Small breweries moving up from buckets keep asking us for a proper conical fermenter, and I'd like us to make one: about 600 a year, at the cheap end of the market. It has to take a 200 litre batch of cooled wort with at least 30 litres of room for foam. The yeast should slide to the bottom and dump out there. Clear beer is drawn off above the sediment, and we need one spare connection for a sample tap or thermometer. Brewers bring their own valves (G1 female) and their own airlock (G1/2 male). Sludge needs at least 20 mm of clear passage all the way. Gas should leave only through the airlock, so there's no real pressure inside.

Keep it within 700 mm square and 1.75 m tall, and under 25 kg empty. Leave 250 mm clear under the bottom connection, including where a pail slides in. It gets bolted down with M6 floor anchors. It must carry a brim-full load of strong wort, and half as much again without taking a set. The connections must stay tight at one and a half times the full head. Hoses get tugged, so allow 5 kg sideways, 200 mm out from a connection. Everything that touches beer needs food-contact clearance and gets washed at 60 °C. Whatever opens must open by hand, without tools, and the top opening must be at least 200 mm across for an arm and a brush. The brewer should also see the level from outside.

We have a general plastics and metal shop: machining, sheet, tube and bar work, welding, and several kinds of moulding. The usual subcontractors do castings, rubber, plating and painting, and there are catalogue suppliers for standard parts.

# The design

## What the wort asks for

Brim-full, the tank will hold about 250 L of wort at up to 1.09 kg/L, or 2.7 kN. The head from the vent down to the bottom joint is about 1.14 m, or 12 kPa, so the joints must hold 18 kPa. The tug on a hose is 50 N at 200 mm, or 10 N m at the connection. The gas adds only a few millibar.

## Plastic tank, steel stand

Stainless sheet is the obvious tank material. This tank has about 2.15 m² of surface, so even 1 mm sheet weighs 17 kg. With 9 kg of stand it passes 25 kg before any fittings, and each tank needs long polished welds. Polyethylene 5 mm thick weighs about 10 kg and, left uncoloured, shows the level.

Polyethylene creeps, so steel carries it. The knee has 770 mm of wort above it, or 8.2 kPa. Hoop stress there is 0.0082 × 289 / (5 × cos 38°) = 0.60 MPa, which is low. The bending at the notches is higher and governs the service life, which isn't shown yet.

## Barrel and cone

A slim barrel would save floor. At 500 mm diameter, though, 230 L needs a barrel about 1.1 m long, and the product reaches about 1.86 m. I take 617 mm: the barrel holds about 216 L, the cone 31 L and the space up to the vent 3 L.

The cone stands 38° from vertical. At 30° the yeast would slide more readily, but the product would grow by about 80 mm and lift the mouth further out of reach. The last 8 mm of the tip are blunter and drain straight into the bottom port.

## Holding a soft cone

The lower ring is 25 x 10 mm bar with a seat turned to the cone's angle. A square edge would press a line into the plastic. The seat's projected area is π(94² − 85²) = 5,060 mm², so even the whole 2.7 kN gives only 0.53 MPa.

Four 25 x 4 mm straps continue up the same cone and hang the lower ring from the upper one. With the tank's own weight each carries 700 N vertically, and so pulls the upper ring inward with 700 × tan 38° = 550 N. Four notches in the tank's knee let the straps pass straight on, and stop the tank turning when someone twists the lid.

The upper ring is the critical steel piece. As a free hoop of 25 x 6 mm it would see about 157 MPa beside the straps. Each leg holds it at two toes, which I estimate brings this to 130 MPa, or 195 MPa at 1.5 times the load, against a yield of 235 MPa. By the same estimate 5 mm bar would reach 280 MPa.

The legs are 25 x 25 x 3 mm angle, whose two toes meet the round ring without any fitting. Flat rails tie them near the floor.

## Connections that open by hand

Bulkhead fittings with a nut inside are cheap, but the lower side port is about 1 m below the rim, beyond an arm's reach, and the washers trap beer. I fuse a short ferrule into the wall instead and clamp the removable fitting to it. The clamp faces follow DIN 32676 DN32, so the gasket is a stock part.

Two hinged jaws wedge on the flanges' 20° backs: each millimetre of radial travel closes the faces 0.73 mm. A fixed M6 bolt enters an open slot and a lobed knob tightens it. The jaws are 30% glass-filled nylon for stiffness.

The ferrules must be HDPE to fuse with the tank. Cap and adapters are polypropylene, which is stiffer for the G1 thread. The adapter narrows from 32 mm at the face to 22 mm.

The side ports sit on a flat pad, because a round weld on a curved cone would be uneven. They stand 6° off the middle between two straps so that the knobs clear the strap.

## A lid for an inexact neck

A lever ring needs an accurate rim, and a rotomoulded neck can vary by 1%. I use a coarse thread, 12 mm pitch and 7 mm deep, with 1.5 mm of radial play. A neck 1% large still enters; one 1% small keeps 4.1 mm of overlap. The lid comes free in a turn and a half.

The seal is a hollow silicone arch, 4.5 mm high and squeezed 0.6 mm, soft enough for hands to close. Two ribs in the lid pinch its feet.

## Making 600 a year

The tank is rotationally moulded, which needs only a shell mould but asks for even walls, round corners and a crowned roof. The neck is moulded closed, then faced and cut open to 242 mm, which gives the seal a flat rim. The port seats are drilled and coned in a jig.

Lid, ferrules, cap, adapters and jaws are injection moulded, with draft and cored lugs. An unscrewing core is hard to justify for 600 lids, so the lid's thread is eight segments, each moulded through a window outside the seal. The lid seal is compression moulded. The airlock boss, one per tank, is turned from rod.

Legs, rails and straps are sawn stock, the rings are rolled and butt-welded, and the feet are laser cut. The stand is powder coated after welding.

Gaskets, knobs with their brass bushes, M6 x 35 bolts, M5 x 25 hinge screws and lock nuts are bought.

## Order of assembly

Legs are welded to feet, then rails between them. The rings and straps are welded into a cradle on a conical jig, and the cradle goes between the legs. After coating, the tank, with ferrules and boss already fused in and the beads inside trimmed off, is lowered onto the straps. Gaskets, fittings and clamps follow, then the lid with its seal, then a water test. A third adapter is to be packed loose with each tank, but isn't in the model yet.

## Check against the brief

**Size and mass.** Met: 632 mm square, 1,575 mm tall, about 20 kg.

**Batch and foam.** Met: 250 L below the vent leaves 50 L above a 200 L batch. A 250 L batch would have no foam room.

**Yeast and clear beer.** Sliding is to be tested. Only about 3 L of sediment fits below the racking port, so the brewer must dump yeast before drawing beer.

**Spare connection.** Met only for a tap or thermometer with a DN32 clamp face, which replaces the cap on the upper side port. A threaded one needs an adapter there. As brewers' own valves are G1 female, the loose third adapter is meant for this port; it costs one more moulding from the same tool, and must be added to the parts before release.

**Passage, mouth and threads.** Met: 22 mm at the narrowest, 242 mm, G1 and G1/2.

**Room underneath.** Met: 331 mm to the floor and 278 mm above the rail.

**Anchors.** Met: four 7 mm holes in each foot.

**Opening by hand.** No tool is needed, but the lid's turning force, an estimated 10 N m, is to be tested. Each knob must come right off, about nine turns, and can be dropped.

**Overload.** To be tested. The upper ring has the least margin in steel. In the tank I expect local bending of about 5 MPa at the notches, easing as the plastic settles. That settling may leave a set: its size must be worked out from the grade's creep data, and the notches made gentler or the straps wider if it lasts.

**Tight joints.** To be tested. At 18 kPa a fitting is pushed off with 27 N, against an estimated 2 kN of clamping. The weak spot is the give of the jaws: the drawn gasket squeeze of 0.45 mm falls to about 0.26 mm hand tight, with the lug tips touching. A thicker jaw back would mould badly, so this stays open: the gasket's maker must give the least squeeze that seals, and if 0.26 mm is too little, the jaws need ribs or a wider gap between the lugs.

**Hose tug.** To be tested. The adapter's thread root sees about 6 MPa before notch effects; the tank wall round the ferrule is the open question.

**Airlock as the only way out, and visible level.** To be tested on first mouldings.

**Washing at 60 °C.** To be tested. Left standing full at 60 °C, the cone would creep and the barrel sink by an estimated 7 mm, so hot cleaner must not be stored in it. How long a hot wash may stand has still to be worked out.

**Food contact.** To be confirmed by certificates for the HDPE, polypropylene and silicone grades.

**Cost.** Not costed.

design.py (build123d, millimetres) builds the pieces and their assembly, and ends with product, the parts list, where each made piece names the folder of its shop programs. Its other words: bodies: what moves as one, the first standing still; joins: how the copies of a body hold; joints: a tree, each at 0 in the pose drawn; after: joints that move first; holds_by: the pair that keeps a setting, or hand, or load; stops: copies that meet at the end of a range; order: each copy with the way it comes from, and how far; show: about six seconds of the product at work; comes_out: pulls right out; carries: the load of its use; yearly: how many are made in a year; spec: the ratings, loads, sizes and flows of such a product; lead: screwed in along its way.

FILE: design.py
"""Conical beer fermenter, 250 litres, on a welded stand."""
from math import hypot, radians, sin, sqrt, tan

from build123d import *


# Stand: angle, flat bar and plate
BAR_W, BAR_T = 25, 3
STAND_W, STAND_H = 474, 770
RAIL_Z = 28
FOOT_W, FOOT_T, FOOT_CORNER, FOOT_HOLE, FOOT_PITCH = 70, 3, 5, 7, 54  # holes for M6 anchors
LOWER_RING_R, LOWER_RING_TOP = 95, 480  # outside
LOWER_RING_T, LAND = 10, 1  # its top is coned to fit the tank, up to a narrow land
UPPER_RING_T, STRAP_T = 6, 4  # with the tank full, each strap pulls on both rings with 550 N
LEG_L = STAND_H - FOOT_T
RAIL_L = STAND_W - 2 * BAR_W
UPPER_RING_R = hypot(STAND_W / 2 - BAR_T, STAND_W / 2 - BAR_W) - UPPER_RING_T  # inside; the outside meets the legs' toes

# Tank, with heights from the floor
TANK_R = 617 / 2
WAIST_R = 606 / 2  # the barrel narrows below the mould line, which leaves room in the upper ring for moulding tolerance and heat
WALL = 5
CONE_ANGLE, TIP_ANGLE = 38, 60  # a side: the cone, and its blunter tip that drains into the dump port
TIP_Z, TAPER_Z, STEP_Z, KNEE_Z, SEAM_Z, EAVE_Z = 393, 401, 730, 738, 910, 1487
ROOF_Z, RIM_Z = 1513, 1560  # foot and top of the neck
EAVE_R, KNEE_R, CORNER_R, COVE_R = 16, 12, 10, 6
SEAM_W, SEAM_H = 3, 0.7
NECK_R = 130
MOUTH_D, RIM_STOCK = 242, 3  # cut out of and faced off the closed neck
PAD_W, PAD_H, PAD_FROM, PAD_TO = 60, 2, 40, 292  # flat for the side ports, along the cone from the lower ring
RAMP = 30  # sides of the pad, the notches and the boss's seat
NOTCH_W, NOTCH_DEPTH, NOTCH_FROM, NOTCH_L = 27, 1, 312, 70  # the straps pass the knee and key the tank
SIDE_PORTS = (216, 81)
BOSS_X, BOSS_Z, SEAT_R = 227, 1506, 28
TANK_TURN = -6  # the ports stand left of the middle, so that the knobs clear the strap

# The straps lie on the cone, from the outside of the lower ring to the inside of the upper one
STRAP_L = (sqrt(UPPER_RING_R**2 - (BAR_W / 2) ** 2) - LOWER_RING_R) / sin(radians(CONE_ANGLE))
STRAP_MITRE = 90 - CONE_ANGLE

# Lid and its seal
LID_R, LID_H, LID_EDGE, CROWN_R, CROWN_H = 143, 40, 4, 129, 6
LIP_W, LIP_H = 3, 4
RIBS, RIB_W, RIB_OUT, RIB_TOP = 16, 3, 2, 31
LID_WALL, DOME_H, DOME_FLAT = 3.5, 8, 30  # the crown is a stiffening ring round a shallow dome
SEAL_R, SEAL_H, SEAL_WALL, SEAL_SQUEEZE = 124, 4.5, 1.2, 0.6  # a hollow arch, shut with about 10 N m
KEEPER_H, KEEPER_T, SEAL_PINCH = 2.5, 1.5, 0.4  # two ribs hold the seal, and each presses one of its feet in
LID_Z = RIM_Z + SEAL_H - SEAL_SQUEEZE + LID_WALL - LID_H

# Neck thread: coarse and rounded, right-hand, moulded on the neck and in the lid
PITCH, FLANK, NECK_TURNS, THREAD_START, THREAD_DROP = 12, 10, 1.5, -135, 7.5
RIDGE_H, NECK_CREST, LID_CREST = 7, 5, 2
RIDGE_HOLLOW, HOLLOW_TURNS = 0.7, 1.25  # the neck's wall draws in behind the ridge
THREAD_PLAY, FLANK_PLAY = 1.5, 0.1  # the play a side lets the neck come out 1% larger or smaller
SEGMENTS, SEGMENT_ARC, WINDOW_W = 8, 20, 7.8  # the lid's ridge is one turn, in segments
LID_BORE_R = NECK_R + RIDGE_H + THREAD_PLAY
THREAD_Z = RIM_Z - THREAD_DROP - NECK_TURNS * PITCH
# The seal lifts the lid's ridge against the under flank of the neck's
LID_THREAD_Z = THREAD_Z - LID_Z - (NECK_CREST + LID_CREST) / 2 - (RIDGE_H - THREAD_PLAY) * tan(radians(FLANK)) - FLANK_PLAY

# Clamp faces to ISO 2852 / DIN 32676 DN32
FLANGE_R, FLANGE_RIM, FLANGE_BACK = 50.5 / 2, 2.85, 20
GROOVE_R, GROOVE_DEPTH, GROOVE_ROOT = 43.5 / 2, 1.6, 1.2
BORE_R = 32 / 2
GASKET_R, GASKET_T, GASKET_SQUEEZE = 50 / 2, 1.8, 0.45
FACE_GAP = GASKET_T - GASKET_SQUEEZE

# Fittings
FERRULE_L, FERRULE_R = 26, 19.5
# Ferrules and boss end in a 45 degree cone. A heated tool melts it and its seat in the wall; they fuse from the bore outward
WELD_R, WELD_FLARE = 20.5, 2
WELD_H = WELD_R - BORE_R
ADAPTER_L, NOSE_R, NOSE_L = 35, 15, 3
ADAPTER_R, ADAPTER_BORE_R, ADAPTER_CONE = 19, 11, 14  # neck and bore narrow together, so that the wall stays full
G1_D, G1_ROOT_D, G1_PITCH, G1_FLANK, G1_TURNS = 33.25, 30.29, 2.309, 27.5, 8  # ISO 228 G1 male
G1_EASE = 0.09  # off each radius: the middle of class B
CAP_H, CAP_R, CAP_WALL, PIP_R = 9, 19, 3, 2
BOSS_R, BOSS_H, BOSS_EDGE = 25, 20, 5
G12_D, G12_PITCH, G12_CORE, G12_L = 20.955, 1.814, 19.15, 16  # ISO 228 G1/2 female

# Clamp: z is the port's axis, the hinge lies at -x and the bolt at +x
JAW_IN, JAW_OUT, JAW_W, JAW_TAPER, JAW_EDGE, JAW_GAP = 21, 33, 21, 14, 6, 2
CHANNEL_R = 29
HINGE_X, KNUCKLE_R, HINGE_W, TONGUE_W, HINGE_PLAY, HINGE_HOLE = -38, 6.5, 16, 6, 0.25, 5.3
BOLT_X, LUG_END, LUG_TOP, LUG_W, SLOT_W = 41, 54, 15, 15, 6.4
HEAD_SUNK = 4  # the bolt's head in its lug
LUG_WALL, HOLLOW_W, LUG_HOLLOW_X, BOLT_BOSS_R = 3, 6.8, 33.5, 5
BOLT_L, HINGE_SCREW_L = 35, 25
KNOB_D, LOBE_W, LOBE_H, HUB_D, HUB_H, LOBE_TIP, LOBE_COVE = 35, 11, 11, 15, 11, 3.5, 4
NUT_D, NUT_L, NUT_FLANGE_D, NUT_FLANGE_T = 10, 14, 14, 1.5  # the knob's bush bears on the fork with its flange
DRAFT = 1

UP = (Align.CENTER, Align.CENTER, Align.MIN)
DOWN = (Align.CENTER, Align.CENTER, Align.MAX)


def slope(angle):
    return tan(radians(angle))


def cone_r(z):
    """The cone that tank, lower ring and straps share."""
    return LOWER_RING_R - LAND + (z - LOWER_RING_TOP) * slope(CONE_ANGLE)


def flange_t(r):
    return FLANGE_RIM + (FLANGE_R - r) * slope(FLANGE_BACK)


def corners(sketch, *points):
    return [sketch.vertices().sort_by_distance((*p, 0))[0] for p in points]


# Seats on the tank, z pointing out of it
ON_CONE = Pos(0, -cone_r(LOWER_RING_TOP), LOWER_RING_TOP) * Rot(90 + CONE_ANGLE, 0, 0)
PAD = ON_CONE * Pos(0, 0, PAD_H)
PORT_SEATS = [PAD * Pos(0, s) for s in SIDE_PORTS] + [Pos(0, 0, TIP_Z) * Rot(180, 0, 0)]
BOSS_SEAT = Pos(BOSS_X, 0, BOSS_Z)
NECK_THREAD = Pos(0, 0, THREAD_Z) * Rot(0, 0, THREAD_START)
SEGMENT_STARTS = [Pos(0, 0, LID_THREAD_Z + PITCH * k / SEGMENTS) * Rot(0, 0, THREAD_START + 360 * k / SEGMENTS) for k in range(SEGMENTS)]
NOTCHES = [Rot(0, 0, 45 - TANK_TURN + 90 * k) * ON_CONE for k in range(4)]


def thread(foot_r, tip_r, tip_w, pitch, flank, turns, tip_round=0):
    """A trapezoid swept along a right-hand helix that starts at +x on z = 0."""
    foot = tip_w / 2 + abs(tip_r - foot_r) * slope(flank)
    with BuildPart() as coil:
        with BuildSketch(Plane.XZ) as section:
            Polygon((foot_r, -foot), (tip_r, -tip_w / 2), (tip_r, tip_w / 2), (foot_r, foot), align=None)
            if tip_round:
                fillet(corners(section, (tip_r, -tip_w / 2), (tip_r, tip_w / 2)), tip_round)
        sweep(path=Helix(pitch, pitch * turns, foot_r, mode=Mode.PRIVATE), is_frenet=True)
    return coil.part


def tank_section(inset=0):
    """Half the closed moulding's section, at an inset from its outside."""
    taper, top = (cone_r(TAPER_Z), TAPER_Z), RIM_Z + RIM_STOCK
    tip = (cone_r(TAPER_Z) - (TAPER_Z - TIP_Z) * slope(TIP_ANGLE), TIP_Z)
    step, knee = (cone_r(STEP_Z), STEP_Z), (WAIST_R, KNEE_Z)
    eave, collar, head = (TANK_R, EAVE_Z), (NECK_R, ROOF_Z), (NECK_R, top)
    with BuildSketch() as section:
        Polygon((0, TIP_Z), tip, taper, step, knee, (TANK_R, SEAM_Z), eave, collar, head, (0, top), align=None)
        fillet(corners(section, knee), KNEE_R)
        fillet(corners(section, step, collar), COVE_R)
        fillet(corners(section, tip, taper, head), CORNER_R)
        fillet(corners(section, eave), EAVE_R)
        if inset:
            mirror(about=Plane.YZ)
            offset(amount=-inset)
            split(bisect_by=Plane.YZ)
    return section.sketch


def tank_form(inset):
    """The closed moulding as a solid: its outside, or its inside at an inset of one wall."""
    with BuildPart() as form:
        with BuildSketch(Plane.XZ):
            add(tank_section(inset))
        revolve(axis=Axis.Z)
        narrowing = inset * slope(RAMP / 2)
        with BuildSketch(Plane(PAD).offset(-inset)):
            with Locations((0, (PAD_FROM + PAD_TO) / 2)):
                Rectangle(PAD_W - 2 * narrowing, PAD_TO - PAD_FROM - 2 * narrowing)
        extrude(amount=-3 * WALL, taper=RAMP - 90)
        with Locations(BOSS_SEAT * Pos(0, 0, -inset)):
            Cone(SEAT_R - narrowing + 4 * WALL / slope(RAMP), SEAT_R - narrowing, 4 * WALL, align=DOWN)
        for notch in NOTCHES:
            with BuildSketch(Plane(notch).offset(-NOTCH_DEPTH - inset)):
                with Locations((0, NOTCH_FROM + NOTCH_L / 2)):
                    Rectangle(NOTCH_W + 2 * narrowing, NOTCH_L + 2 * narrowing)
            extrude(amount=2 * WALL, taper=RAMP - 90, mode=Mode.SUBTRACT)
    return form.part


def tank_outside():
    with BuildPart() as outside:
        add(tank_form(0))
        with BuildSketch(Plane.XZ):  # the mould parts here
            with Locations((TANK_R, SEAM_Z)):
                Polygon((-SEAM_H, -SEAM_W), (SEAM_H, 0), (-SEAM_H, SEAM_W), align=None)
        revolve(axis=Axis.Z)
        add(NECK_THREAD * thread(NECK_R - 2, NECK_R + RIDGE_H, NECK_CREST, PITCH, FLANK, NECK_TURNS, 2.5))
    return outside.part


def make_tank():
    with BuildPart() as tank:
        add(tank_outside())
        add(tank_form(WALL), mode=Mode.SUBTRACT)
        add(NECK_THREAD * thread(NECK_R - WALL - 0.5, NECK_R - WALL + RIDGE_HOLLOW, NECK_CREST, PITCH, 90 - RAMP, HOLLOW_TURNS),
            mode=Mode.SUBTRACT)
        split(bisect_by=Plane.XY.offset(RIM_Z), keep=Keep.BOTTOM)
        with Locations((0, 0, RIM_Z)):
            Hole(MOUTH_D / 2, 2 * WALL)
        with Locations(*PORT_SEATS, BOSS_SEAT):
            CounterSinkHole(BORE_R, WELD_R, 2 * WALL, counter_sink_angle=90)
    return tank.part


def lid_windows():
    # Each segment of the thread is moulded through a window above it, outside the seal, for want of an unscrewing core
    with BuildPart() as window:
        with BuildSketch(Plane.XY.offset(PITCH * SEGMENT_ARC / 720)):
            SlotArc(CenterArc((0, 0), LID_BORE_R - RIDGE_H + WINDOW_W / 2 - 0.1, 0, SEGMENT_ARC, mode=Mode.PRIVATE), WINDOW_W)
        extrude(amount=LID_H, taper=-DRAFT * 0.6)
    return [start * window.part for start in SEGMENT_STARTS]


def make_lid():
    lean, under = LID_H * slope(DRAFT / 2), LID_H - LID_WALL
    eave, peak = SEAL_R - SEAL_H - 2 * KEEPER_T, LID_H + DOME_H
    with BuildPart() as lid:
        with BuildSketch(Plane.XZ) as section:
            Polygon((0, peak - LID_WALL), (DOME_FLAT, peak - LID_WALL), (eave, under), (LID_BORE_R, under),
                    (LID_BORE_R + under * slope(DRAFT), 0), (LID_R + LIP_W, 0), (LID_R + LIP_W - 0.5, LIP_H), (LID_R, LIP_H),
                    (LID_R - lean, LID_H), (eave, LID_H), (DOME_FLAT, peak), (0, peak), align=None)
            fillet(corners(section, (LID_R, LID_H)), LID_EDGE)
            fillet(corners(section, (LID_R + LIP_W, LIP_H)), 2)
            with Locations((CROWN_R, LID_H)):
                Trapezoid(LID_WALL, CROWN_H, 90 - 4 * DRAFT, align=(Align.MAX, Align.MIN))
            with Locations((SEAL_R, under)), GridLocations(2 * (SEAL_H - SEAL_PINCH) + KEEPER_T, 0, 2, 1):
                Rectangle(KEEPER_T, KEEPER_H, align=(Align.CENTER, Align.MAX))
            chamfer(corners(section, (CROWN_R, LID_H + CROWN_H)), 1.5)
        revolve(axis=Axis.Z)
        with BuildSketch(Plane.XY.offset(LIP_H)):
            with PolarLocations(LID_R, RIBS):
                RectangleRounded(2 * RIB_OUT, RIB_W, 1)
        extrude(amount=RIB_TOP - LIP_H, taper=DRAFT / 2)
        add(lid_windows(), mode=Mode.SUBTRACT)
        with Locations(*SEGMENT_STARTS):
            add(thread(LID_BORE_R + 1, LID_BORE_R - RIDGE_H, LID_CREST, PITCH, FLANK, SEGMENT_ARC / 360, 1))
    return lid.part


def make_lid_seal():
    """The arch faces the rim, and its two feet stand on the lid."""
    with BuildPart() as seal:
        with BuildSketch(Plane.XZ):
            with Locations((SEAL_R, 0)):
                Circle(SEAL_H)
                Circle(SEAL_H - SEAL_WALL, mode=Mode.SUBTRACT)
            split(bisect_by=Plane.ZX, keep=Keep.BOTTOM)
        revolve(axis=Axis.Z)
    return seal.part


def bead():
    """Section of the gasket's bead and of its groove: 45 degree flanks and a round root."""
    side = (GASKET_T / 2 + GROOVE_DEPTH + GROOVE_ROOT * (sqrt(2) - 1)) * sqrt(2)
    with BuildSketch() as section:
        RectangleRounded(side, side, GROOVE_ROOT, rotation=45)
    return section.sketch


def flanged(bore_r, neck_r, *outline):
    """A fitting with its clamp face on z = 0; the outline runs on from the back of the flange."""
    with BuildPart() as fitting:
        with BuildSketch(Plane.XZ) as section:
            Polygon((bore_r, 0), (FLANGE_R, 0), (FLANGE_R, FLANGE_RIM), (neck_r, flange_t(neck_r)), *outline, align=None)
            fillet(corners(section, (neck_r, flange_t(neck_r))), 1)
            with Locations((GROOVE_R, -GASKET_T / 2)):
                add(bead(), mode=Mode.SUBTRACT)
        revolve(axis=Axis.Z)
    return fitting.part


def make_ferrule():
    end = FERRULE_L + WELD_H
    return flanged(BORE_R, FERRULE_R, (FERRULE_R, FERRULE_L - WELD_FLARE), (WELD_R, FERRULE_L),
                   (BORE_R, end), (BORE_R - end * slope(DRAFT), end))


def make_adapter():
    shank, nose = G1_D / 2 - G1_EASE, ADAPTER_L - NOSE_L
    with BuildPart() as adapter:
        add(flanged(BORE_R, ADAPTER_R, (shank, ADAPTER_CONE), (shank, nose - shank + NOSE_R), (NOSE_R, nose), (NOSE_R, ADAPTER_L),
                    (ADAPTER_BORE_R, ADAPTER_L), (ADAPTER_BORE_R + (ADAPTER_L - ADAPTER_CONE) * slope(DRAFT), ADAPTER_CONE)))
        turn = Rot(0, 0, -90) * thread(shank + 0.15, G1_ROOT_D / 2 - G1_EASE, G1_PITCH / 6, G1_PITCH, G1_FLANK, 1)
        for k in range(G1_TURNS):  # the pipe thread is moulded
            add(Pos(0, 0, nose - k * G1_PITCH - 1) * turn, mode=Mode.SUBTRACT)
    return adapter.part


def make_cap():
    with BuildPart() as cap:
        add(flanged(0, CAP_R, (CAP_R - 0.3, CAP_H), (CAP_R - CAP_WALL + 0.3, CAP_H), (CAP_R - CAP_WALL, CAP_WALL),
                    (PIP_R + 0.2, CAP_WALL), (PIP_R, 2 * CAP_WALL), (0, 2 * CAP_WALL)))
        fillet(cap.edges().filter_by(GeomType.CIRCLE).filter_by_position(Axis.Z, 2 * CAP_WALL, CAP_H), 1)
    return cap.part


def make_gasket():  # DIN 32676 DN32, drawn before it is squeezed
    with BuildPart() as gasket:
        with BuildSketch(Plane.XZ):
            with Locations((GASKET_R, 0)):
                Rectangle(GASKET_R - BORE_R - 0.1, GASKET_T, align=(Align.MAX, Align.CENTER))
            with Locations((GROOVE_R, 0)):
                add(bead())
        revolve(axis=Axis.Z)
    return gasket.part


def make_boss():
    with BuildPart() as boss:
        Cylinder(BOSS_R, BOSS_H, align=UP)
        fillet(boss.edges().sort_by(Axis.Z)[-1], BOSS_EDGE)
        Cone(BORE_R, WELD_R, WELD_H, align=DOWN)
        with Locations((0, 0, BOSS_H)):
            CounterBoreHole(G12_CORE / 2, G12_D / 2, G12_L)
    return boss.part


def jaw_channel():
    """The room inside the jaws: its flanks lie on the backs of both flanges."""
    with BuildPart() as channel:
        with BuildSketch(Plane.XZ) as section:
            mouth, root = (FACE_GAP / 2 + flange_t(r) for r in (JAW_IN, CHANNEL_R))
            Polygon((0, -JAW_W), (JAW_IN, -JAW_W), (JAW_IN, -mouth), (CHANNEL_R, -root),
                    (CHANNEL_R, root), (JAW_IN, mouth), (JAW_IN, JAW_W), (0, JAW_W), align=None)
            fillet(section.vertices().group_by(Axis.X)[-1], 1)
        revolve(axis=Axis.Z)
    return channel.part


def knuckle(low, high):
    """An eye between two heights, with a web up to the ring."""
    with BuildPart() as eye:
        with BuildSketch(Plane.XY.offset(low)):
            Circle(KNUCKLE_R)
            Polygon((0, 0), (KNUCKLE_R, 0), (KNUCKLE_R, JAW_GAP), (2 * KNUCKLE_R, JAW_GAP), (2 * KNUCKLE_R, LUG_TOP),
                    Vector(KNUCKLE_R, 0).rotate(Axis.Z, 140), align=None)
        extrude(amount=high - low)
        with BuildSketch(Plane.ZX):
            with Locations(((low + high) / 2, 0)):
                Rectangle(high - low, JAW_OUT)
        extrude(amount=JAW_IN, both=True, taper=DRAFT * 0.6, mode=Mode.INTERSECT)
    return Pos(HINGE_X, 0) * eye.part


def lug_hollow(start_x=JAW_IN, end_x=LUG_HOLLOW_X, top=LUG_TOP - LUG_WALL):  # cores the lug out from the split face
    with BuildPart() as hollow:
        with BuildSketch(Plane.ZX):
            with Locations((0, end_x)):
                RectangleRounded(HOLLOW_W, end_x - start_x, 1.5, align=(Align.CENTER, Align.MAX))
        extrude(amount=top, taper=DRAFT)
    return hollow.part


def bolt_hollows():
    top = LUG_TOP - 2 * LUG_WALL
    return [lug_hollow(JAW_IN, BOLT_X - BOLT_BOSS_R, top), lug_hollow(BOLT_X + BOLT_BOSS_R, LUG_END - LUG_WALL, top)]


def jaw(knuckles, gaps):
    """A half ring with its lug; knuckles and the gaps for the other jaw's are (from z, to z)."""
    back = JAW_W / 2 - (JAW_OUT - JAW_IN) * slope(JAW_TAPER)
    with BuildPart() as half:
        with BuildSketch(Plane.XZ) as section:
            Polygon((JAW_IN, -JAW_W / 2), (JAW_OUT, -back), (JAW_OUT, back), (JAW_IN, JAW_W / 2), align=None)
            fillet(section.vertices().group_by(Axis.X)[-1], JAW_EDGE)
        revolve(axis=Axis.Z)
        split(bisect_by=Plane.ZX.offset(JAW_GAP))
        with BuildSketch(Plane.ZX.offset(JAW_GAP)):
            with Locations((0, LUG_END)):
                RectangleRounded(LUG_W, LUG_END - JAW_IN, 2, align=(Align.CENTER, Align.MAX))
        lug = extrude(amount=LUG_TOP - JAW_GAP, taper=DRAFT, mode=Mode.PRIVATE)
        add(lug.fillet(1, lug.edges().group_by(Axis.Y)[-1]))
        for low, high in gaps:
            with Locations((HINGE_X, 0, low)):
                Cylinder(KNUCKLE_R + 2 * HINGE_PLAY, high - low, align=UP, mode=Mode.SUBTRACT)
        for low, high in knuckles:
            add(knuckle(low, high))
        with Locations((HINGE_X, 0)):
            Cylinder(HINGE_HOLE / 2, JAW_W, mode=Mode.SUBTRACT)
        add([jaw_channel(), lug_hollow()], mode=Mode.SUBTRACT)
    return half.part


def make_bolt_jaw():
    slot, side = TONGUE_W / 2 + HINGE_PLAY, HINGE_W / 2
    with BuildPart() as bolt_jaw:
        add(jaw([(-side, -slot), (slot, side)], [(-slot, slot)]))
        add([*bolt_hollows(), BOLT * make_clamp_bolt()], mode=Mode.SUBTRACT)  # moulded round the bolt
    return bolt_jaw.part


def make_fork_jaw():
    with BuildPart() as fork_jaw:
        add(jaw([(-TONGUE_W / 2, TONGUE_W / 2)], [(-JAW_W, -TONGUE_W / 2), (TONGUE_W / 2, JAW_W)]))
        with BuildSketch(Plane.ZX):
            SlotCenterPoint((0, LUG_END), (0, BOLT_X - 1), SLOT_W)
        extrude(amount=LUG_TOP, taper=-DRAFT, mode=Mode.SUBTRACT)
    return fork_jaw.part


def make_knob_nut():  # comes moulded into the knob
    with BuildPart() as nut:
        Cylinder(NUT_FLANGE_D / 2, NUT_FLANGE_T, align=UP)
        Cylinder(NUT_D / 2, NUT_L, align=UP)
        with Locations(Rot(180, 0, 0)):
            CounterSinkHole(6 / 2, 7 / 2, counter_sink_angle=90)  # M6
    return nut.part


def make_knob():  # stock cross knob, M6 through
    with BuildPart() as knob:
        with BuildSketch(Plane.XY.offset(HUB_H)) as star:
            for turn in (0, 90):
                RectangleRounded(KNOB_D, LOBE_W, LOBE_TIP, rotation=turn)
            fillet(star.vertices().sort_by_distance((0, 0, 0))[:4], LOBE_COVE)
        extrude(amount=LOBE_H)
        fillet(knob.edges().group_by(Axis.Z)[-1], 1.5)
        with Locations((0, 0, NUT_FLANGE_T)):
            Cylinder(HUB_D / 2, HUB_H, align=UP)
        Hole(NUT_D / 2)
    return knob.part


def make_leg():
    with BuildPart() as leg:
        with BuildSketch():
            Rectangle(BAR_W, BAR_T, align=Align.MIN)
            Rectangle(BAR_T, BAR_W, align=Align.MIN)
        extrude(amount=LEG_L)
    return leg.part


def make_rail():
    with BuildPart() as rail:
        Box(RAIL_L, BAR_T, BAR_W, align=UP)
    return rail.part


def make_strap():
    """Both ends are cut so that they stand upright against the rings' faces; x = 0 lies on the cone."""
    skew = STRAP_T * slope(STRAP_MITRE)
    with BuildPart() as strap:
        with BuildSketch(Plane.XZ):
            Polygon((0, 0), (STRAP_T, -skew), (STRAP_T, STRAP_L - skew), (0, STRAP_L), align=None)
        extrude(amount=BAR_W / 2, both=True)
    return strap.part

def make_upper_ring():
    with BuildPart() as ring:
        Cylinder(UPPER_RING_R + UPPER_RING_T, BAR_W)
        Hole(UPPER_RING_R)
    return ring.part

def make_lower_ring():
    with BuildPart() as ring:
        Cylinder(LOWER_RING_R, BAR_W)
        with Locations((0, 0, BAR_W / 2)):
            CounterSinkHole(LOWER_RING_R - LOWER_RING_T, LOWER_RING_R - LAND, counter_sink_angle=2 * CONE_ANGLE)
    return ring.part


def make_foot():
    with BuildPart() as foot:
        with BuildSketch():
            RectangleRounded(FOOT_W, FOOT_W, FOOT_CORNER)
            with GridLocations(FOOT_PITCH, FOOT_PITCH, 2, 2):
                Circle(FOOT_HOLE / 2, mode=Mode.SUBTRACT)
        extrude(amount=FOOT_T)
    return foot.part


def make_clamp_bolt():  # ISO 4017 M6
    with BuildPart() as bolt:
        with BuildSketch():
            RegularPolygon(5, 6, major_radius=False)
        extrude(amount=4)
        Cylinder(3, BOLT_L, align=DOWN)
    return bolt.part


def make_hinge_screw():  # ISO 7045 M5
    with BuildPart() as screw:
        Cylinder(4.75, 3.7, align=UP)
        fillet(screw.edges().sort_by(Axis.Z)[-1], 2)
        Cylinder(2.5, HINGE_SCREW_L, align=DOWN)
        with Locations((0, 0, 3.7)):
            for turn in (0, 90):
                Box(4.9, 1, 2.5, rotation=(0, 0, turn), align=DOWN, mode=Mode.SUBTRACT)
    return screw.part


def make_hinge_nut():  # ISO 7040 M5, a lock nut run up until it just touches
    with BuildPart() as nut:
        with BuildSketch():
            RegularPolygon(4, 6, major_radius=False)
        extrude(amount=4.7)
        Cylinder(3.75, 6.2, align=UP)
        Hole(2.5)
    return nut.part


# Places
SIDES = [Rot(0, 0, 90 * k) for k in range(4)]
TANK = Rot(0, 0, TANK_TURN)
PORTS = [TANK * seat * Pos(0, 0, FERRULE_L + FACE_GAP / 2) for seat in PORT_SEATS]  # upper, racking, dump
FLIP = Rot(180, 0, 0)
OUTER_FACE = Pos(0, 0, FACE_GAP / 2)
BOLT = Pos(BOLT_X, LUG_TOP - HEAD_SUNK) * Rot(-90, 0, 0)
KNOB = Pos(BOLT_X, -LUG_TOP) * Rot(90, 0, 0)
LEG_XY = -STAND_W / 2
STRAP = Rot(0, 0, -135) * Pos(LOWER_RING_R, 0, LOWER_RING_TOP + LAND / slope(CONE_ANGLE)) * Rot(0, CONE_ANGLE, 0)

if __name__ == "__main__":
    leg, foot, rail, strap = make_leg(), make_foot(), make_rail(), make_strap()
    ferrule, gasket, adapter = make_ferrule(), make_gasket(), make_adapter()
    bolt_jaw, fork_jaw, knob, knob_nut = make_bolt_jaw(), make_fork_jaw(), make_knob(), make_knob_nut()
    bolt, screw, nut = make_clamp_bolt(), make_hinge_screw(), make_hinge_nut()
    assembly = Compound(children=[
        *[side * Pos(LEG_XY, LEG_XY, FOOT_T) * leg for side in SIDES],  # Leg
        *[side * Pos(LEG_XY + BAR_W / 2, LEG_XY + BAR_W / 2) * foot for side in SIDES],  # Foot
        *[side * Pos(0, LEG_XY + BAR_T / 2, RAIL_Z) * rail for side in SIDES],  # Rail
        *[side * STRAP * strap for side in SIDES],  # Strap
        Pos(0, 0, STAND_H - BAR_W / 2) * make_upper_ring(),  # Upper ring-1
        Pos(0, 0, LOWER_RING_TOP - BAR_W / 2) * make_lower_ring(),  # Lower ring-1
        TANK * make_tank(),  # Tank-1
        TANK * BOSS_SEAT * make_boss(),  # Airlock boss-1
        TANK * Pos(0, 0, LID_Z) * make_lid(),  # Lid-1
        Pos(0, 0, LID_Z + LID_H - LID_WALL) * make_lid_seal(),  # Lid seal-1
        *[port * FLIP * OUTER_FACE * ferrule for port in PORTS],  # Ferrule
        *[port * gasket for port in PORTS],  # Gasket
        PORTS[0] * OUTER_FACE * make_cap(),  # Cap-1
        *[port * OUTER_FACE * adapter for port in PORTS[1:]],  # Adapter
        *[port * bolt_jaw for port in PORTS],  # Bolt jaw
        *[port * FLIP * fork_jaw for port in PORTS],  # Fork jaw
        *[port * Pos(HINGE_X, 0, HINGE_W / 2) * screw for port in PORTS],  # Hinge screw
        *[port * Pos(HINGE_X, 0, -HINGE_W / 2) * FLIP * nut for port in PORTS],  # Hinge nut
        *[port * BOLT * bolt for port in PORTS],  # Clamp bolt
        *[port * KNOB * knob_nut for port in PORTS],  # Knob nut
        *[port * KNOB * knob for port in PORTS],  # Knob
    ])


def point(place):
    return [round(v, 3) for v in place.position]


def way(place):
    return [round(v, 6) for v in Plane(place).z_dir]


def copies(piece, count):
    return [f"{piece}-{n + 1}" for n in range(count)]


def clamp_steps(n):
    port = PORTS[n - 1]
    out, back, down, up = way(port), way(port * FLIP), way(port * KNOB), way(port * FLIP * KNOB)
    aside = way(port * Rot(0, -90, 0))
    return [
        {"put": [f"Gasket-{n}"], "from": out, "travel": 20},
        {"put": [FITTINGS[n - 1]], "from": out, "travel": 20},
        {"group": f"jaw {n}", "steps": [{"put": [f"Clamp bolt-{n}"]}, {"put": [f"Bolt jaw-{n}"], "from": down, "travel": BOLT_L + 5}]},
        {"put": [f"@jaw {n}"], "from": up, "travel": BOLT_L},
        {"put": [f"Fork jaw-{n}"], "from": down, "travel": 35},
        {"put": [f"Hinge screw-{n}"], "from": out, "travel": HINGE_SCREW_L + 5},
        {"put": [f"Hinge nut-{n}"], "path": [[10 * v for v in back], [120 * v for v in aside], [200 * v for v in out]]},
        {"put": [f"Knob-{n}", f"Knob nut-{n}"], "from": down, "travel": 20},
    ]


FOUR = (1, 2, 3, 4)
CLAMPS = ((1, "upper"), (2, "racking"), (3, "dump"))
FITTINGS = ("Cap-1", "Adapter-1", "Adapter-2")
LID_OFF, KNOB_OFF, JAW_OPEN = 2 * 360, 11 * 360, 227
STEEL = {"material": "mild steel S235", "finish": "#4a4b4f paint"}
CROSS_KNOB = f"cross knob {KNOB_D} mm with flanged brass bush M6"
NATURAL = {"material": "HDPE", "finish": "#e6e6e2 plastic"}
product = {
    "name": "Conical fermenter, 250 litres",
    "yearly": 600,
    "pieces": {
        "Leg": {"folder": "leg", **STEEL},
        "Foot": {"folder": "foot", **STEEL},
        "Rail": {"folder": "rail", **STEEL},
        "Strap": {"folder": "strap", **STEEL},
        "Upper ring": {"folder": "upper_ring", **STEEL},
        "Lower ring": {"folder": "lower_ring", **STEEL},
        "Tank": {"folder": "tank", **NATURAL},
        "Airlock boss": {"folder": "boss", **NATURAL},
        "Ferrule": {"folder": "ferrule", **NATURAL},
        "Lid": {"folder": "lid", "material": "HDPE", "finish": "black plastic"},
        "Lid seal": {"folder": "lid_seal", "material": "silicone", "finish": "black rubber"},
        "Gasket": {"bought": "clamp gasket DIN 32676 DN32, silicone", "material": "silicone", "finish": "black rubber"},
        "Cap": {"folder": "cap", "material": "PP", "finish": "black plastic"},
        "Adapter": {"folder": "adapter", "material": "PP", "finish": "black plastic",
                    "threads": [{"male": True, "d": G1_D, "pitch": G1_PITCH, "from": [0, 0, ADAPTER_L - NOSE_L],
                                 "to": [0, 0, ADAPTER_L - NOSE_L - G1_TURNS * G1_PITCH]}]},
        "Bolt jaw": {"folder": "bolt_jaw", "material": "PA6-GF30", "finish": "#c4121f plastic"},
        "Fork jaw": {"folder": "fork_jaw", "material": "PA6-GF30", "finish": "#c4121f plastic"},
        "Knob": {"bought": CROSS_KNOB, "material": "PA6-GF30", "finish": "black plastic"},
        "Knob nut": {"bought": CROSS_KNOB, "material": "brass", "finish": "brass",
                     "threads": [{"male": False, "d": 6, "pitch": 1, "from": [0, 0, 0], "to": [0, 0, NUT_L]}]},
        "Clamp bolt": {"bought": f"ISO4017 M6x{BOLT_L}", "finish": "stainless steel"},
        "Hinge screw": {"bought": f"ISO7045 M5x{HINGE_SCREW_L}", "finish": "stainless steel"},
        "Hinge nut": {"bought": "ISO7040 M5", "finish": "stainless steel"},
    },
    "bodies": {
        "frame": ["Tank-1"],
        "lid": ["Lid-1", "Lid seal-1"],
        **{f"{port} jaw": [f"Fork jaw-{n}"] for n, port in CLAMPS},
        **{f"{port} knob": [f"Knob-{n}", f"Knob nut-{n}"] for n, port in CLAMPS},
    },
    "joins": [
        # MIG welds of the stand; each ring is also butt-welded to itself
        *[[f"Leg-{n}", other, "weld"] for n in FOUR for other in (f"Foot-{n}", f"Rail-{n}", f"Rail-{(n - 2) % 4 + 1}", "Upper ring-1")],
        *[[f"Strap-{n}", ring, "weld"] for n in FOUR for ring in ("Upper ring-1", "Lower ring-1")],
        # The tank lifts out of the stand
        *[["Tank-1", seat, "rests"] for seat in ("Lower ring-1", *copies("Strap", 4))],
        *[[fitting, "Tank-1", "weld"] for fitting in ("Airlock boss-1", *copies("Ferrule", 3))],
        ["Lid seal-1", "Lid-1", "press"],
        *[[f"Bolt jaw-{n}", f"Clamp bolt-{n}", "overmould"] for n, _ in CLAMPS],
    ],
    "joints": [
        # Lid and knobs start at the working squeeze; a hand can turn them on until a seal is hard or the lugs meet
        {"name": "lid", "type": "screw", "on": "frame", "moves": "lid", "at": [0, 0, RIM_Z], "axis": [0, 0, 1], "pitch": PITCH,
         "range": [0, LID_OFF], "comes_out": True, "holds_by": ["Lid seal-1", "Tank-1"]},
        *[{"name": f"{port} knob", "type": "screw", "on": "frame", "moves": f"{port} knob", "at": point(PORTS[n - 1] * KNOB),
           "axis": way(PORTS[n - 1] * KNOB), "pitch": 1, "range": [0, KNOB_OFF], "comes_out": True,
           "holds_by": [f"Knob nut-{n}", f"Fork jaw-{n}"]} for n, port in CLAMPS],
        *[{"name": f"{port} jaw", "type": "hinge", "on": "frame", "moves": f"{port} jaw", "at": point(PORTS[n - 1] * Pos(HINGE_X, 0)),
           "axis": way(PORTS[n - 1] * FLIP), "range": [0, JAW_OPEN], "after": {f"{port} knob": KNOB_OFF},
           "holds_by": [f"Knob nut-{n}", f"Fork jaw-{n}"]} for n, port in CLAMPS],
    ],
    "stops": [{"joint": f"{port} jaw", "at": JAW_OPEN, "between": [f"Fork jaw-{n}", f"Bolt jaw-{n}"]} for n, port in CLAMPS],
    "order": [
        {"put": copies("Foot", 4)},
        {"put": copies("Leg", 4), "from": [0, 0, 1], "travel": 30},
        {"put": copies("Rail", 4), "from": [0, 0, 1], "travel": STAND_H},
        {"group": "cradle", "steps": [
            {"put": ["Lower ring-1"]},
            {"put": copies("Strap", 4), "from": [0, 0, 1], "travel": 2 * BAR_W},
            {"put": ["Upper ring-1"], "from": [0, 0, 1], "travel": 2 * BAR_W}]},
        {"put": ["@cradle"], "from": [0, 0, 1], "travel": 350},
        {"group": "tank", "steps": [
            {"put": ["Tank-1"]},
            {"put": ["Airlock boss-1"], "from": [0, 0, 1], "travel": 20},
            *[{"put": [f"Ferrule-{n}"], "from": way(PORTS[n - 1]), "travel": 20} for n, _ in CLAMPS]]},
        {"put": ["@tank"], "from": [0, 0, 1], "travel": 450},
        *[step for n, _ in CLAMPS for step in clamp_steps(n)],
        {"group": "lid", "steps": [{"put": ["Lid-1"]}, {"put": ["Lid seal-1"], "from": [0, 0, -1], "travel": LID_H}]},
        {"put": ["@lid"], "from": [0, 0, 1], "travel": LID_H, "lead": PITCH, "at": [0, 0, RIM_Z]},
    ],
    "show": [
        {"move": {"lid": LID_OFF}, "seconds": 1.5},
        {"move": {"lid": 0}, "seconds": 1},
        {"move": {"upper knob": KNOB_OFF}, "seconds": 1},
        {"move": {"upper jaw": 110}, "seconds": 1},
        {"move": {"upper jaw": 0}, "seconds": 0.7},
        {"move": {"upper knob": 0}, "seconds": 1},
    ],
    "carries": [{"on": ["Tank-1"], "newtons": 2700}],  # brim-full of strong wort
    "spec": {
        "size": [632, 632, 1575],
        "grams": 20000,
        "mates": [["Airlock boss-1", "G1/2"], ["Adapter-1", "G1"], ["Adapter-2", "G1"]],
        # 1.5 times the head at the tip; the tank is vented, and roof and lid see a few millibar
        "loads": [{"in": "Tank-1", "bar": 0.18}],
        # The brewer fits his own airlock and valves. Wort goes in by the neck, and gas leaves by the boss
        "flows": [*[{"of": "beer", "bar": 0.18, "in": [0, 0, ROOF_Z], "out": point(port * Pos(0, 0, ADAPTER_L / 2)),
                     "bore": 2 * ADAPTER_BORE_R} for port in PORTS[1:]],
                  {"of": "carbon dioxide", "bar": 0.01, "in": [0, 0, ROOF_Z], "out": point(TANK * BOSS_SEAT * Pos(0, 0, BOSS_H - 2)), "bore": 19}],
    },
}
